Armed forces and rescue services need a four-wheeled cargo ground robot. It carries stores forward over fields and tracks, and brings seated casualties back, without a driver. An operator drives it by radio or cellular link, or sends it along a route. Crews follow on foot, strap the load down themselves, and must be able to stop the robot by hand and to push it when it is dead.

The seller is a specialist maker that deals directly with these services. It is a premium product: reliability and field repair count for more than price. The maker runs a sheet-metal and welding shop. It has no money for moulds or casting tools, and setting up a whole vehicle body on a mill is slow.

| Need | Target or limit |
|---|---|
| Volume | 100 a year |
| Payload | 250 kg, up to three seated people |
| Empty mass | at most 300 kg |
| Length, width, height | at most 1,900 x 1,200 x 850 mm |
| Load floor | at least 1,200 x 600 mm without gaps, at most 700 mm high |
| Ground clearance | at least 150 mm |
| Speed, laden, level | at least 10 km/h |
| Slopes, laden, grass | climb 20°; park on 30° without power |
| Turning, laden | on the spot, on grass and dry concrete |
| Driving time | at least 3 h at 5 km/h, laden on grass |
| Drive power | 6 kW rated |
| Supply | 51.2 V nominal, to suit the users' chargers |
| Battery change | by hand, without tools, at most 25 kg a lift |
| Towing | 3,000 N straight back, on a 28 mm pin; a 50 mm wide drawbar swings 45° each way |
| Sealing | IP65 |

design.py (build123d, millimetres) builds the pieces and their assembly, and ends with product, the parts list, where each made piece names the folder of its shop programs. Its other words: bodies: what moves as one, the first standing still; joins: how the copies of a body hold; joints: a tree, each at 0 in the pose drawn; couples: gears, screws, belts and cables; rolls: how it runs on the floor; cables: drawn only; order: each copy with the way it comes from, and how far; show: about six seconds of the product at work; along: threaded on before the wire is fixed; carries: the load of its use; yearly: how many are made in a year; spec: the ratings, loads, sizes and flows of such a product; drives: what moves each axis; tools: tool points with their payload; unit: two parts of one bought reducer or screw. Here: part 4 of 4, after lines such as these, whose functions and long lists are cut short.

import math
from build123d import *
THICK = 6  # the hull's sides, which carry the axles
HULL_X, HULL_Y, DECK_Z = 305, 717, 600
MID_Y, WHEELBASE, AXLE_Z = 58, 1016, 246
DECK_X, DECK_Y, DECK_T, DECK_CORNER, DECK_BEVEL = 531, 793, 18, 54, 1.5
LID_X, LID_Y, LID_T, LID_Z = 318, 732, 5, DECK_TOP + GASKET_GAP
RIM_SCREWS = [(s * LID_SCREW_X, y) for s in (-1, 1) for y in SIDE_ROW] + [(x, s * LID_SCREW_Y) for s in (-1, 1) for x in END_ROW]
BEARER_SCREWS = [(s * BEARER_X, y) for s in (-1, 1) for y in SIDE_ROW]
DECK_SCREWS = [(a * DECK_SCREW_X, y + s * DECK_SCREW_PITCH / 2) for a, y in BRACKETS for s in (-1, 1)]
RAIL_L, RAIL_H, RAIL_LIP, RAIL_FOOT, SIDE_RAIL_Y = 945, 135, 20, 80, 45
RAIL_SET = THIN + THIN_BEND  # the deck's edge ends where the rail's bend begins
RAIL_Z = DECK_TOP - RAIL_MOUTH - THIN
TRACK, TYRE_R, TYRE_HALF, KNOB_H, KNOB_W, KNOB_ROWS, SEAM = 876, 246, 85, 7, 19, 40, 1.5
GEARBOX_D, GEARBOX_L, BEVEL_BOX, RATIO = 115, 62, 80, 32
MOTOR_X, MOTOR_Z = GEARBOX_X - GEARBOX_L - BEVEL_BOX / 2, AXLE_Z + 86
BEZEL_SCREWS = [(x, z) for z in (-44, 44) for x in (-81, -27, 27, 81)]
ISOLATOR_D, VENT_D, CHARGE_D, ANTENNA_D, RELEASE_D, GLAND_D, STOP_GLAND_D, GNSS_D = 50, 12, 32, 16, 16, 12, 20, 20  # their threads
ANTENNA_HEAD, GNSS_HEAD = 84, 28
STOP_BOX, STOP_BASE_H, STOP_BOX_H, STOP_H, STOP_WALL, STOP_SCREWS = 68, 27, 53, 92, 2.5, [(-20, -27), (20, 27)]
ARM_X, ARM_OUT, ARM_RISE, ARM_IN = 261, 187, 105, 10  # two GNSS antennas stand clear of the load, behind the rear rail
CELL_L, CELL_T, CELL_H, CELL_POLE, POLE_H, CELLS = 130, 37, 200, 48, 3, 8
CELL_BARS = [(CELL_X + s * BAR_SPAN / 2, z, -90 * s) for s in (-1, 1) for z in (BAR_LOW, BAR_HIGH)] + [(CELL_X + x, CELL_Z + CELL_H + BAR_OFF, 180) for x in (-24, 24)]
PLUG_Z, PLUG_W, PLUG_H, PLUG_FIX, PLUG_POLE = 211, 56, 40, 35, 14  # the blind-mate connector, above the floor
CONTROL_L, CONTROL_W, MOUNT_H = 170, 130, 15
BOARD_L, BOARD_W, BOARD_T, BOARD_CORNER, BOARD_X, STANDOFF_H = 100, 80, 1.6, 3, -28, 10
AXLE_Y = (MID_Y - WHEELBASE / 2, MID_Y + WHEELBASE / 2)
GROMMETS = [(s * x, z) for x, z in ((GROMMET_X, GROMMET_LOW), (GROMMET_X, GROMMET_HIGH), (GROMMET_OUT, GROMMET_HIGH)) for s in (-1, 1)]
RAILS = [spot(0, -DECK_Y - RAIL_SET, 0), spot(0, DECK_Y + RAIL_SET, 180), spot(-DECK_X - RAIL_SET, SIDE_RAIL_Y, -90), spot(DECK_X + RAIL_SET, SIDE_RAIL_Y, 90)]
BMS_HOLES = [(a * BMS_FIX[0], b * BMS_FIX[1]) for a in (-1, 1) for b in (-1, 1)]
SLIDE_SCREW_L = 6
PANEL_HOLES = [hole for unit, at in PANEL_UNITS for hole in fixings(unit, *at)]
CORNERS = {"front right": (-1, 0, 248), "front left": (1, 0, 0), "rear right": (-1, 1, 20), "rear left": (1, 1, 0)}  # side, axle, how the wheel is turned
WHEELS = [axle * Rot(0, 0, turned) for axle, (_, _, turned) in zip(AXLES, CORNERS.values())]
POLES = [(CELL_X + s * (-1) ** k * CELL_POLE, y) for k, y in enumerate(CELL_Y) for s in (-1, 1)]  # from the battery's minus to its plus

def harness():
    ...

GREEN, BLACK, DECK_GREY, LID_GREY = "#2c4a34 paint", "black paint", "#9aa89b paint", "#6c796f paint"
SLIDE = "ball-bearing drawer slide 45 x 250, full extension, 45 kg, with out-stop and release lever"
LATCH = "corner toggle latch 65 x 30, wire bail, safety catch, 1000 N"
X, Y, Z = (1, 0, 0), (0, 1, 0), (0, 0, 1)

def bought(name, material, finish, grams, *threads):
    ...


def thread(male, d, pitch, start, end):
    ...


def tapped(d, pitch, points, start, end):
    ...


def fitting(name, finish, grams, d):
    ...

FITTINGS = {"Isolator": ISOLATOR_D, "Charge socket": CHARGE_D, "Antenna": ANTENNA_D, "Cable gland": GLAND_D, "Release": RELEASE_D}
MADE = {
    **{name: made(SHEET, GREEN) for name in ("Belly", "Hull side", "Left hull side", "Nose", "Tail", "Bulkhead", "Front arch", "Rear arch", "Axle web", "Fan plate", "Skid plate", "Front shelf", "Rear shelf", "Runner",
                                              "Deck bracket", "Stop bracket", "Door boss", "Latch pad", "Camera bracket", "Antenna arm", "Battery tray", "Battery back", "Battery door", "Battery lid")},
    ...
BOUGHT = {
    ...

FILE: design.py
    "Cable gland": fitting("cable gland M12 x 1.5, long thread, cable 3.5 to 7 mm, nylon, IP68", "black plastic", 5, GLAND_D),
    "Stop gland": fitting("cable gland M20 x 1.5, long thread, cable 7 to 13 mm, nylon, IP68", "black plastic", 11, STOP_GLAND_D),
    **{f"{name} nut": bought(f"panel lock nut M{d}x1.5", "PA6", "grey plastic", d / 4, *tapped(d, 1.5, [(0, 0)], 0, 5)) for name, d in FITTINGS.items()},
    **{f"{name} seal": bought(f"flat EPDM sealing washer for M{d}, 2 thick", "rubber EPDM", "black rubber", d / 8)
       for name, d in (*FITTINGS.items(), ("Side", VENT_D), ("Stop gland", STOP_GLAND_D), ("GNSS antenna", GNSS_D)) if name != "Antenna"},
    "Pack fuse": bought("terminal fuse 250 A 70 V, 22 x 22, for an M6 screw", "ceramic", "grey plastic", 20), "Fuse lug": bought("tubular cable lug M8, 25 mm2", "copper", "tin", 10),
    "Fuse washer": bought("insulating washer 6.4 x 14 x 1.5, glass fibre", "FR4", "green plastic", 0.4),
    "Battery socket": bought("blind-mate drawer socket 2 x 200 A with signal pins, contacts floating 2 mm, brass inserts", "PBT-GF30 V0", "grey plastic", 140, *tapped(4, 0.7, [(-PLUG_FIX, 0), (PLUG_FIX, 0)], 0, 6)),
    "Battery plug": bought("blind-mate drawer plug 2 x 200 A with signal pins", "PBT-GF30 V0", "grey plastic", 160),
    "Panel spacer": bought("aluminium round spacer M4 x 12, plain, outside 12", "aluminium", "aluminium", 3),
    "Main fuse": bought("ANL fuse 200 A 80 V in its holder", "PA6", "black plastic", 180), "Logic fuse": bought("blade fuse 10 A 80 V in its holder", "PA6", "black plastic", 25),
    "Charge fuse": bought("blade fuse 30 A 80 V in its holder", "PA6", "black plastic", 25),
    "Fuse block": bought("fuse block 80 V, 2 x 125 A and 10 A", "PA6", "black plastic", 220),
    "Contactor": bought("contactor 80 V 250 A with precharge circuit, coil 12 V 4 W", "PA6", "black plastic", 450),
    "Bar lug": bought("cranked tubular cable lug M6", "copper", "tin", 14), "Cell lug": bought("tubular cable lug M6, 25 mm2", "copper", "tin", 10),
    "Motor controller": bought("dual-channel brushless motor controller 80 V 2 x 100 A, CAN, safe torque off, Hall inputs, two brake outputs, fan output", "aluminium", "#27508f paint", 1000),
    "Logic converter": bought("DC-DC converter 36-72 V to 12 V 10 A", "aluminium", "aluminium", 350), "Brake converter": bought("DC-DC converter 36-72 V to 24 V 6 A, with enable input", "aluminium", "aluminium", 350),
    "Router": bought("LTE and radio router 12 V 10 W with power over Ethernet", "aluminium", "dark grey paint", 380),
    "Autopilot": bought("rover autopilot 5 V 3 W with IMU and a two-antenna RTK receiver for place and heading", "ABS", "orange plastic", 75),
    "Rubber mount": bought("rubber buffer mount 15 x 15 M4, two studs 10 mm", "steel and rubber", "black", 8,
                           thread(True, 4, 0.7, (0, 0, 0), (0, 0, -10)), thread(True, 4, 0.7, (0, 0, MOUNT_H), (0, 0, MOUNT_H + 10))),
    "Standoff": bought("male-female hexagon standoff M3 x 10 + 6, brass", "brass", "brass", 2, thread(True, 3, 0.5, (0, 0, 0), (0, 0, -6)), *tapped(3, 0.5, [(0, 0)], STANDOFF_H, STANDOFF_H - 6)),
    "Management board": bought("battery management and protection board 8S LiFePO4 200 A, 80 V for use in series, with thermistors and isolated CAN", "aluminium", "#a02820 paint", 520, *tapped(4, 0.7, BMS_HOLES, 0, 9)),
    "Cell": bought("prismatic LiFePO4 cell 3.2 V 100 Ah", "aluminium", "#2f6fc0 plastic", 1980, *tapped(6, 1, [(-CELL_POLE, 0), (CELL_POLE, 0)], CELL_H + POLE_H, CELL_H + POLE_H - 8)),
    "Latch base": bought(LATCH, "zinc steel", BLACK, 17), "Latch lever": bought(LATCH, "zinc steel", BLACK, 26), "Latch bail": bought(LATCH, "zinc steel", "zinc steel", 6),
    "Latch catch": bought("catch plate for corner toggle latch 65", "zinc steel", BLACK, 12),
    **{f"Slide {name} rail": bought(SLIDE, "zinc steel", "zinc steel", grams) for name, grams in (("cabinet", 134), ("middle", 127), ("drawer", 102))},
    **{name: bought("wafer-head screw M4 x 6, head 8 x 1.5", "zinc steel", "zinc steel", 1, thread(True, 4, 0.7, (0, 0, 0), (0, 0, -SLIDE_SCREW_L))) for name in ("Runner screw", "Slide screw")},
    "Strap handle": bought("flat strap handle, steel band in PVC, holes 146 apart, 25 kg", "PVC", "black plastic", 60),
}


def nth(name, k, each=1):
    """The copies of a piece that belong to corner, battery or rail k."""
    return [f"{name}-{k * each + n + 1}" for n in range(each)]


def every(name, count):
    return nth(name, 0, count)


def put(names, way, travel, sign=1):
    return {"put": [names] if isinstance(names, str) else names, "from": [sign * v for v in way], "travel": travel}


def lowered(names, *moves):
    """Comes in through the open top of the hull; the moves lead from its place to under the opening."""
    return {"put": [names] if isinstance(names, str) else names, "path": [*moves, [0, 0, 300]]}


def group(name, first, *steps):
    return {"group": name, "steps": [{"put": [first] if isinstance(first, str) else first}, *steps]}


def wheel_copies(k):
    singles = ("Stub axle", "Ring nut", "Hub key", "Mud shield", "Hub", "Hub washer", "Hub nut", "Rim", "Tyre", "Valve", "Gearbox output", "Bearing cone")
    return [f"{name}-{k + 1}" for name in singles] + [f"Bearing cone-{k + 5}"] + nth("Wheel stud", k, 4) + nth("Wheel nut", k, 4)


HULL_SIDES = ("Hull side-1", "Left hull side-1")


def hull_steps():
    steps = [{"put": ["Belly-1"]}, put(every("Runner", 2), Z, 40), put(["Front shelf-1", "Rear shelf-1"], Z, 40)]
    for k, (s, arch_name, end) in enumerate(((-1, "Front arch-1", "Nose-1"), (1, "Rear arch-1", "Tail-1"))):
        steps += [put(f"Bulkhead-{k + 1}", Y, 40, s), put(arch_name, Y, 40, s), put(end, Y, 40, s)]
    steps += [put("Tow rib-1", Y, 40, -1), put(["Tow pad-1", "Camera bracket-1", "Stop bracket-1", *every("Antenna arm", 2)], Y, 40)]
    for k, s in enumerate((-1, 1)):
        steps += [group(f"side {k + 1}", HULL_SIDES[k], put([f"Drive plate-{k + 1}", f"Drive plate-{k + 3}"], X, 30, -s), put(nth("Door boss", k, 2), X, 30, s)),
                  put(f"@side {k + 1}", X, 40, s), put(nth("Deck bracket", k, 2), X, 30, s)]
    return steps + [put(every("Axle web", 4), Z, 380), put(every("Fan plate", 2), Z, 230), put(every("Dock stay", 2), Z, 30), put(every("Side flange", 2), Z, 30), put(every("End flange", 2), Z, 30),
                    put(every("Skid plate", 4), Z, 30, -1), put(every("Drain plug", 4), Z, 20, -1),
                    put(nth("Grommet", 0, len(GROMMETS)), Y, 20), put(nth("Grommet", 1, len(GROMMETS)), Y, 20, -1)]


def end_steps():
    steps = []
    for k, s in ((1, -1), (2, 1)):
        steps += [put(f"Lamp gasket-{k}", Y, 20, -1), put([f"Lamp body-{k}", f"Amber LED optic-{k}", f"White LED optic-{k}", f"Lamp lens-{k}"], Y, 40, -1), lowered(nth("Lamp screw", k - 1, 2), [0, 70, 0], [-20 * s, 0, 0])]
    steps += [put(every("Lens screw", 4), Y, 25, -1),
              put("Window gasket-1", Y, 20, -1), put("Window-1", Y, 20, -1), put("Bezel-1", Y, 20, -1), put(every("Bezel screw", len(BEZEL_SCREWS)), Y, 35, -1),
              lowered(every("Bezel nut seal", len(BEZEL_SCREWS)), [0, 70, 0]), lowered(every("Bezel nut", len(BEZEL_SCREWS)), [0, 70, 0]),
              lowered("Camera-1", [0, 60, 0]), lowered(every("Camera screw", 2), [0, 0, -15], [0, 70, 0]),
              put("Cable gland seal-2", Y, 10, -1), put("Cable gland-2", Y, 40, -1), put("Cable gland nut-2", Y, 60),
              group("tow eye", "Tow base-1", put("Tow eye-1", Y, 20)), put("@tow eye", Y, 20), put(every("Tow bolt", 4), Y, 35),
              put("Side seal-1", X, 10, -1), put("Vent-1", X, 25, -1), put("Side seal-2", X, 10), put("Vent-2", X, 25),
              *[lowered(f"Arm bush-{k}", [0, -60, 0], [-30 * s, 0, 0]) for k, s in ((1, -1), (2, 1))],
              put(every("GNSS antenna seal", 2), Z, 10), put(every("GNSS antenna", 2), Z, 25)]
    for body, name, count in zip(("Isolator switch", "Charge socket", "Antenna", "Cable gland", "Release handle"), FITTINGS, (1, 1, 1, 1, 2)):
        steps += [put(every(f"{name} seal", count), Y, 10), put(every(body, count), Y, 70), put(every(f"{name} nut", count), Y, 60, -1)]
    for k, s in enumerate((-1, 1)):
        steps += [lowered(f"Brake chopper-{k + 1}", [0, 15 * s, 0]), lowered(nth("Chopper screw", k, 4), [0, 70 * s, 0])]
    return steps + [put(every("Fan frame", 2) + every("Fan rotor", 2), Z, 230), put(every("Fan screw", 8), Z, 40)]


def drive_steps(k, s):
    n = k + 1
    return [lowered([f"Gearbox case-{n}", f"Gearbox output-{n}", f"Gearbox input-{n}"], [-6 * s, 0, 0], [0, 0, 130], [-28 * s, 0, 0]), put(nth("Gearbox screw", k, 4), X, 40, s),
            group(f"axle {n}", f"Bearing housing-{n}", put([f"Bearing cup-{n}", f"Bearing cone-{n}"], X, 50, -s), put([f"Bearing cup-{n + 4}", f"Bearing cone-{n + 4}"], X, 50, s),
                  put(f"Shaft seal-{n}", X, 20, s), put(f"Stub axle-{n}", X, 170, s), put(f"Ring nut-{n}", X, 70, -s), put(f"Housing O-ring-{n}", X, 60, -s)),
            put(f"@axle {n}", X, 80, s), put(nth("Housing screw seal", k, 6), X, 10, s), put(nth("Housing screw", k, 6), X, 40, s),
            put([f"Motor stator-{n}", f"Motor rotor-{n}"], Z, 320), put(nth("Motor screw", k, 4), Z, 35),
            put([f"Brake body-{n}", f"Brake disc-{n}", f"Brake yoke-{n}"], Z, 130), put(nth("Brake screw", k, 3), Z, 60)]


def electric_steps():
    steps = []
    for k, s in enumerate((-1, 1)):
        steps += [put(nth("Slide cabinet rail", k, 2) + nth("Slide middle rail", k, 2), X, 260, s), *[put(nth("Runner screw", 2 * k + m, 3), Y, 25, s * e) for m, e in enumerate((1, -1))]]
    for k, s in enumerate((-1, 1)):
        steps += [group(f"dock {k + 1}", f"Dock-{k + 1}", put(f"Battery socket-{k + 1}", X, 30, -s), put(nth("Socket screw", k, 2), X, 20, s)), lowered(f"@dock {k + 1}", [-42 * s, 0, 0])]
    return [*steps, put(every("Stay washer", 4), Z, 10), put(every("Stay screw", 4), Z, 25), put(every("Panel spacer", 4), Z, 20),
            group("power panel", "Power panel-1", put(["Main fuse-1", "Logic fuse-1", "Charge fuse-1", "Fuse block-1", "Contactor-1", "Minus bar-1"], Z, 20),
                  put(every("Panel screw", len(PANEL_HOLES)), Z, 20), put(every("Bar foot screw", 2), Z, 25, -1),
                  put(every("Bar lug", 5), Z, 20), put(every("Bar screw", 5), Z, 25)),
            lowered("@power panel", [0, 0, 85], [0, -192, 0]), put(every("Dock screw", 4), Z, 40),
            put([*every("Motor controller", 2), "Logic converter-1", "Brake converter-1", "Router-1"], Z, 300), put(every("Shelf screw", 16), Z, 20), put(every("Rubber mount", 4), Z, 20),
            group("control", "Control plate-1", put(["Autopilot-1", *every("Standoff", 4)], Z, 20), put(every("Autopilot screw", 2), Z, 20), put("Interface board-1", Z, 20),
                  put(every("Board screw", 4), Z, 15)),
            put("@control", Z, 300), put(every("Mount nut", 4), Z, 15)]


def battery_steps(k, s):
    n, count, sides = k + 1, len(CELL_BARS), list(enumerate((-s, s), 2 * k))
    bars, pads, cells = nth("Cell bar", k, count), nth("Bar pad", k, count), nth("Cell", k, CELLS)
    return [group(f"battery {n}", f"Battery tray-{n}", put(f"Battery back-{n}", X, 20, -s), put(f"Battery door-{n}", X, 20, s), put([f"Door grip-{n}", *nth("Latch pad", k, 2)], X, 20, s),
                  *[put(nth("Slide nut", m, 2), Y, 10, -e) for m, e in sides], put(f"Tray liner-{n}", Z, 260),
                  put([f"Battery plug-{n}", *nth("Guide pin", k, 2)], X, 45, -s), put(nth("Plug screw", k, 2) + nth("Pin screw", k, 2), X, 55, -s),
                  put(f"Management board-{n}", X, 60, s), put(nth("Management screw", k, 4), X, 20, -s),
                  *[{"put": names, "path": [[45 * e, 0, 0], [0, 0, 260]]} for names, e in ((bars[:2], s), (bars[2:4], -s))],
                  *[step for m, e in sides for step in (put(f"Strap handle-{m + 1}", Y, 10, e), put(nth("Cell bar screw", m, count)[:4], Y, 20, e))],
                  *[{"put": names, "path": [[20 * e, 0, 0], [0, 0, 260]]} for names, e in ((pads[:2], s), (pads[2:4], -s))],
                  *[{"put": [f"Cell pad-{m + 1}"], "path": [[0, -10 * e, 0], [0, 0, 260]]} for m, e in sides],
                  put(cells[::2], Z, 260), put(nth("Cell separator", k, CELLS - 1), Z, 260), put(cells[1::2], Z, 260),
                  put(pads[4:], Z, 60), put(bars[4:], Z, 60), *[put(nth("Cell bar screw", m, count)[4:], Y, 20, e) for m, e in sides],
                  put(nth("Cell link", k, CELLS - 1) + [f"Cell lug-{n}", f"Pack fuse-{n}"], Z, 50),
                  put(f"Fuse lug-{n}", Z, 40), put(f"Fuse washer-{n}", Z, 30), put(nth("Cell screw", k, len(POLES) - 1) + [f"Fuse screw-{n}"], Z, 30),
                  put(f"Battery lid-{n}", Z, 40), *[put(nth("Battery lid screw", m, 2), Y, 20, e) for m, e in sides], put(f"Door gasket-{n}", X, 240, -s),
                  *[step for m, e in sides for step in (put(f"Slide drawer rail-{m + 1}", Y, 10, e), put(nth("Slide screw", m, 2), Y, 20, e))]),
            put(f"@battery {n}", X, 280, s), put(nth("Latch catch", k, 2), X, 20, s), put(nth("Catch screw", k, 4), X, 15, s),
            *[{"put": [f"Latch {part}-{m + 1}" for part in ("base", "lever", "bail")], "path": [[0, 7 * e, 0], [30 * s, 0, 0]]} for m, e in sides],
            put(nth("Latch screw", k, 4), X, 25, s)]


def wheel_steps(k, s):
    n = k + 1
    return [put(f"Mud shield-{n}", X, 80, s), put(f"Hub key-{n}", tuple(Plane(WHEELS[k]).y_dir), 15),
            group(f"hub {n}", f"Hub-{n}", put(nth("Wheel stud", k, 4), X, 45, -s)), put(f"@hub {n}", X, 80, s), put(f"Hub washer-{n}", X, 30, s), put(f"Hub nut-{n}", X, 30, s),
            put([f"Rim-{n}", f"Tyre-{n}", f"Valve-{n}"], X, 130, s), put(nth("Wheel nut", k, 4), X, 35, s)]


def deck_steps():
    rim, seals = len(RIM_SCREWS), every("Lid screw seal", len(RIM_SCREWS + BEARER_SCREWS))
    steps = [put("Deck gasket-1", Z, 20), put("Deck-1", Z, 30), put(every("Deck screw", len(DECK_SCREWS)), Z, 40),
             *[{"put": nth("Deck nut", k, 4), "path": [[0, 0, -70], [200 * s, 0, 0]]} for k, s in enumerate((-1, 1))],
             put("Lid gasket-1", Z, 20), put(every("Lid sleeve", rim), Z, 35),
             group("lid", "Lid-1", put(every("Lid bearer", 2), Z, 20, -1), put(seals[rim:], Z, 10), put(every("Bearer screw", len(BEARER_SCREWS)), Z, 25)),
             put("@lid", Z, 40), put(seals[:rim], Z, 10), put(every("Lid screw", rim), Z, 50)]
    for k, rail in enumerate(RAILS):
        inside = tuple(round(v) for v in Plane(rail).y_dir)
        steps += [group(f"rail {k + 1}", f"Rail-{k + 1}", put(nth("Gusset foot", k, 2), inside, 30), put(nth("Gusset", k, 2), inside, 30),
                        *([put("Stop pad-1", Y, 30, -1)] if k == 0 else [])),
                  {"put": [f"@rail {k + 1}"], "path": [[-RAIL_FOOT * v for v in inside], [0, 0, 150]]}]
        steps += [{"put": [sleeve], "path": [[round(30 * s * v) for v in Plane(rail).x_dir], [0, 0, 60]]} for sleeve, s in zip(nth("Rail sleeve", k, 2), (-1, 1))]
    return steps + [put(every("Rail bolt", 16), Z, 45), put(every("Rail washer", 8), Z, 20, -1), put(every("Rail nut", 16), Z, 20, -1),
                    group("stop box", "Stop box-1", put("Stop gland seal-1", Y, 10, -1), put("Stop gland-1", Y, 25, -1)), put("@stop box", Z, 230),
                    put(every("Stop screw", 2), Z, 35), put(["Stop box lid-1", "Stop button-1", "Stop contacts-1"], Z, 40),
                    group("nose stop box", "Stop box-2", put("Stop gland seal-2", Z, 10, -1), put("Stop gland-2", Z, 25, -1)), put("@nose stop box", Y, 60, -1),
                    put(nth("Stop screw", 1, 2), Y, 35, -1), put(["Stop box lid-2", "Stop button-2", "Stop contacts-2"], Y, 40, -1)]


def joins():
    welds = [("Belly-1", other) for other in ("Front shelf-1", "Rear shelf-1", *every("Runner", 2), *every("Bulkhead", 2))]  # pulsed MIG throughout
    welds += [("Front arch-1", "Bulkhead-1"), ("Front arch-1", "Nose-1"), ("Rear arch-1", "Bulkhead-2"), ("Rear arch-1", "Tail-1"), ("End flange-1", "Nose-1"), ("End flange-2", "Tail-1"),
              ("Tow rib-1", "Tail-1"), ("Tow pad-1", "Tail-1"), ("Camera bracket-1", "Nose-1"), ("Stop bracket-1", "Tail-1"), ("Stop pad-1", "Rail-1"), ("Tow eye-1", "Tow base-1")]
    others = [(grommet, f"Bulkhead-{k + 1}", "snap") for k in (0, 1) for grommet in nth("Grommet", k, len(GROMMETS))]
    others += [("Window gasket-1", "Nose-1", "glue"), ("Window gasket-1", "Window-1", "glue")]  # every "glue" is the adhesive backing of a foam or film
    for k in (0, 1):
        n = k + 1
        welds += [(HULL_SIDES[k], other) for other in ("Belly-1", "Nose-1", "Tail-1", "Front arch-1", "Rear arch-1", *every("Bulkhead", 2), *every("Axle web", 4), *every("Runner", 2), "Tow rib-1",
                                                       f"Side flange-{n}", f"Dock stay-{n}", f"Drive plate-{n}", f"Drive plate-{n + 2}", *nth("Deck bracket", k, 2), *nth("Door boss", k, 2))]
        welds += [(f"Side flange-{n}", other) for other in ("Nose-1", "Tail-1", *every("End flange", 2), f"Dock stay-{n}")] + [(f"Antenna arm-{n}", "Tail-1")]
        welds += [(web, other) for web in nth("Axle web", k, 2) for other in (("Front arch-1", "Rear arch-1")[k], f"Fan plate-{n}", *nth("Drive plate", k, 2))]
        welds += [(f"Battery tray-{n}", f"Battery back-{n}"), *[(other, f"Battery door-{n}") for other in (f"Battery tray-{n}", f"Door grip-{n}", *nth("Latch pad", k, 2))]]
        others += [(f"Arm bush-{n}", f"Antenna arm-{n}", "press"), *[(nut, f"Battery tray-{n}", "press") for nut in nth("Slide nut", k, 4)]]
        others += [(f"Door gasket-{n}", f"Battery door-{n}", "glue"), (f"Tray liner-{n}", f"Battery tray-{n}", "glue")]
        others += [(pad, f"Battery tray-{n}", "glue") for pad in nth("Cell pad", k, 2)] + [(pad, bar, "glue") for pad, bar in zip(nth("Bar pad", k, len(CELL_BARS)), nth("Cell bar", k, len(CELL_BARS)))]
    for k in range(4):
        n = k + 1
        welds += [(f"Skid plate-{n}", "Front arch-1" if k < 2 else "Rear arch-1")]
        welds += [pair for foot, gusset in zip(nth("Gusset foot", k, 2), nth("Gusset", k, 2)) for pair in ((foot, f"Rail-{n}"), (gusset, f"Rail-{n}"), (gusset, foot))]
        others += [(part, f"Bearing housing-{n}", "press") for part in (f"Bearing cup-{n}", f"Bearing cup-{n + 4}", f"Shaft seal-{n}")]
        others += [(stud, f"Hub-{n}", "press") for stud in nth("Wheel stud", k, 4)]
        others += [(f"Bearing cone-{m}", f"Stub axle-{n}", "press") for m in (n, n + 4)]
    return [[a, b, "weld"] for a, b in welds] + [list(join) for join in others]


SIDES = [side for side, _, _ in CORNERS.values()]
# Laden, a turn on the spot takes 125 N m a wheel on soil (friction 0.48), and 200 for a moment on grass (0.8); parked on 30 degrees, each lower wheel needs 230 of its brake's 320.
PAYLOAD_KG, RATED, PEAK, WHEEL_RPM = 250, 140, 300, 125
product = {
    "name": "Four-wheeled cargo ground robot",
    "yearly": 100,
    "pieces": {**{name: {"folder": name.lower().replace(" ", "_"), **entry} for name, entry in MADE.items()}, **BOUGHT},
    # The batteries run out 250 to their slides' stops once their latches are open; the fans turn; latches, stop button, isolator and brake releases move by hand.
    "bodies": {"hull": ["Belly-1"],
               **{f"{corner} wheel": wheel_copies(k) for k, corner in enumerate(CORNERS)},
               **{f"{corner} rotor": [f"{name}-{k + 1}" for name in ("Motor rotor", "Gearbox input", "Brake disc")] for k, corner in enumerate(CORNERS)}},
    "joins": joins(),
    "joints": [*[{"name": f"{corner} wheel", "type": "hinge", "on": "hull", "moves": f"{corner} wheel", "at": [side * TRACK / 2, AXLE_Y[axle], AXLE_Z], "axis": X}
                 for corner, (side, axle, _) in CORNERS.items()],
               *[{"name": f"{corner} rotor", "type": "hinge", "on": "hull", "moves": f"{corner} rotor", "at": [side * MOTOR_X, AXLE_Y[axle], MOTOR_Z], "axis": Z}
                 for corner, (side, axle, _) in CORNERS.items()]],
    "couples": [{"follows": f"{corner} rotor", "drive": f"{corner} wheel", "ratio": RATIO * SIDES[k], "between": [f"Gearbox input-{k + 1}", f"Gearbox output-{k + 1}"], "unit": True}
                for k, corner in enumerate(CORNERS)],
    "drives": [{"joint": f"{corner} wheel", "by": [f"Motor stator-{k + 1}", f"Motor rotor-{k + 1}"], "rated": RATED, "peak": PEAK, "speed": 6 * WHEEL_RPM, "brake": True}
               for k, corner in enumerate(CORNERS)],
    "rolls": {"along": [0, -1, 0], "wheels": [[f"{corner} wheel", f"Tyre-{k + 1}"] for k, corner in enumerate(CORNERS)]},
    "tools": [{"on": "Lid-1", "at": [0, MID_Y, LID_Z + LID_T], "payload_kg": PAYLOAD_KG}],
    "carries": [{"on": ["Lid-1", "Deck-1"], "newtons": 2450}],
    # Rails, and what hangs on them:
    # 51.2 V, 200 A: two batteries in series (25 mm2 inside, 35 mm2 outside), each with its 250 A fuse; main fuse, isolator, contactor with precharge, fuse block; all minus leads meet on the bar.
    #   Each controller, 16 mm2 behind 125 A, drives two motors by 3 x 10 mm2 (orange), 46 A at rated torque and 97 A at peak, and reads their Hall sensors and thermistors (grey). Together they are set to draw 200 A at most.
    #   A chopper on each controller's own terminals (2 x 4 mm2, 26 A) burns, from 57 V, the braking energy that the battery can't take; when it is hot, the controller slows the descent.
    # 24 V, 6 A: brake converter, behind the contactor; each controller opens its motors' brakes with 1 A each, holds them at half voltage (black), and feeds its bay's fan (0.15 A).
    # 12 V, 10 A: logic converter, behind the isolator and a 10 A fuse, to the interface board. The board switches both lamps (0.8 A each, on a fuse of their own) and the contactor's coil (0.3 A),
    #   and feeds the router (1 A), which feeds the camera over its Ethernet lead (blue).
    # 5 V, 1 A and 3.3 V: made on the interface board, for the autopilot and for its own processor.
    # CAN (violet): autopilot, interface board, both controllers, both management boards, terminated at both ends. Coaxial leads join the tail's antenna to the router,
    #   and both GNSS antennas to the autopilot, which takes its heading from them and uses no compass.
    # Stop (yellow), two stations in series behind one plug, two channels: one contact of each lies in series with the contactor's coil, with the brake converter's enable across that coil; the other feeds both controllers' safe torque off,
    #   by a fourth core of the CAN lead. Open, it cuts the controllers and the 24 V rail, and all four brakes close. The operator's stop, or a lost link, drops the same coil through the board.
    #   Without power, two handles on the tail open the brakes by Bowden cables (grey).
    #   Interlock (yellow, 2 x 0.5 mm2): a contact in each handle and one in the charge socket are spliced, behind the stop's plug, in series with the stop's coil contact.
    #   With a brake held open or the charger plugged in, the contactor stays open, and the board reads a stop.
    # Charging ends at 55.2 V, which leaves room for a descent: the socket lies behind the main fuse and a 30 A fuse of its own, and on the minus bar.
    # Heat: the seats of gearboxes, controllers and choppers are left bare of powder, and the fans carry the motors' heat to the skin. Laden on grass the bays lose 320 W, and stay 12 K over the air;
    #   at rated power the battery is empty in 40 minutes, when they are 30 K over. The cells lie behind shut bulkheads.
    "cables": harness(),
    "order": [*hull_steps(), *end_steps(), *[step for k, s in enumerate(SIDES) for step in drive_steps(k, s)], *electric_steps(),
              *battery_steps(0, -1), *battery_steps(1, 1), *deck_steps(), *[step for k, s in enumerate(SIDES) for step in wheel_steps(k, s)]],
    "show": [{"light": True, "seconds": 0.6}, {"move": {"roll": 1600}, "seconds": 3}, {"move": {"roll": 0}, "seconds": 2.6}],
    "spec": {"size": [DECK_Y + RAIL_SET + THICK + STOP_H + HULL_Y + ARM_OUT + GNSS_HEAD / 2, 2 * (DECK_X + RAIL_SET), RAIL_Z + RAIL_H],
             "grams": 259000,
             "volts": 51.2, "watts": 6000, "ip": 65,
             "loads": [{"on": "Tow eye-1", "newtons": 3000, "way": Y}, *[{"joint": f"{corner} wheel", "newton_metres": PEAK} for corner in CORNERS]]},
}
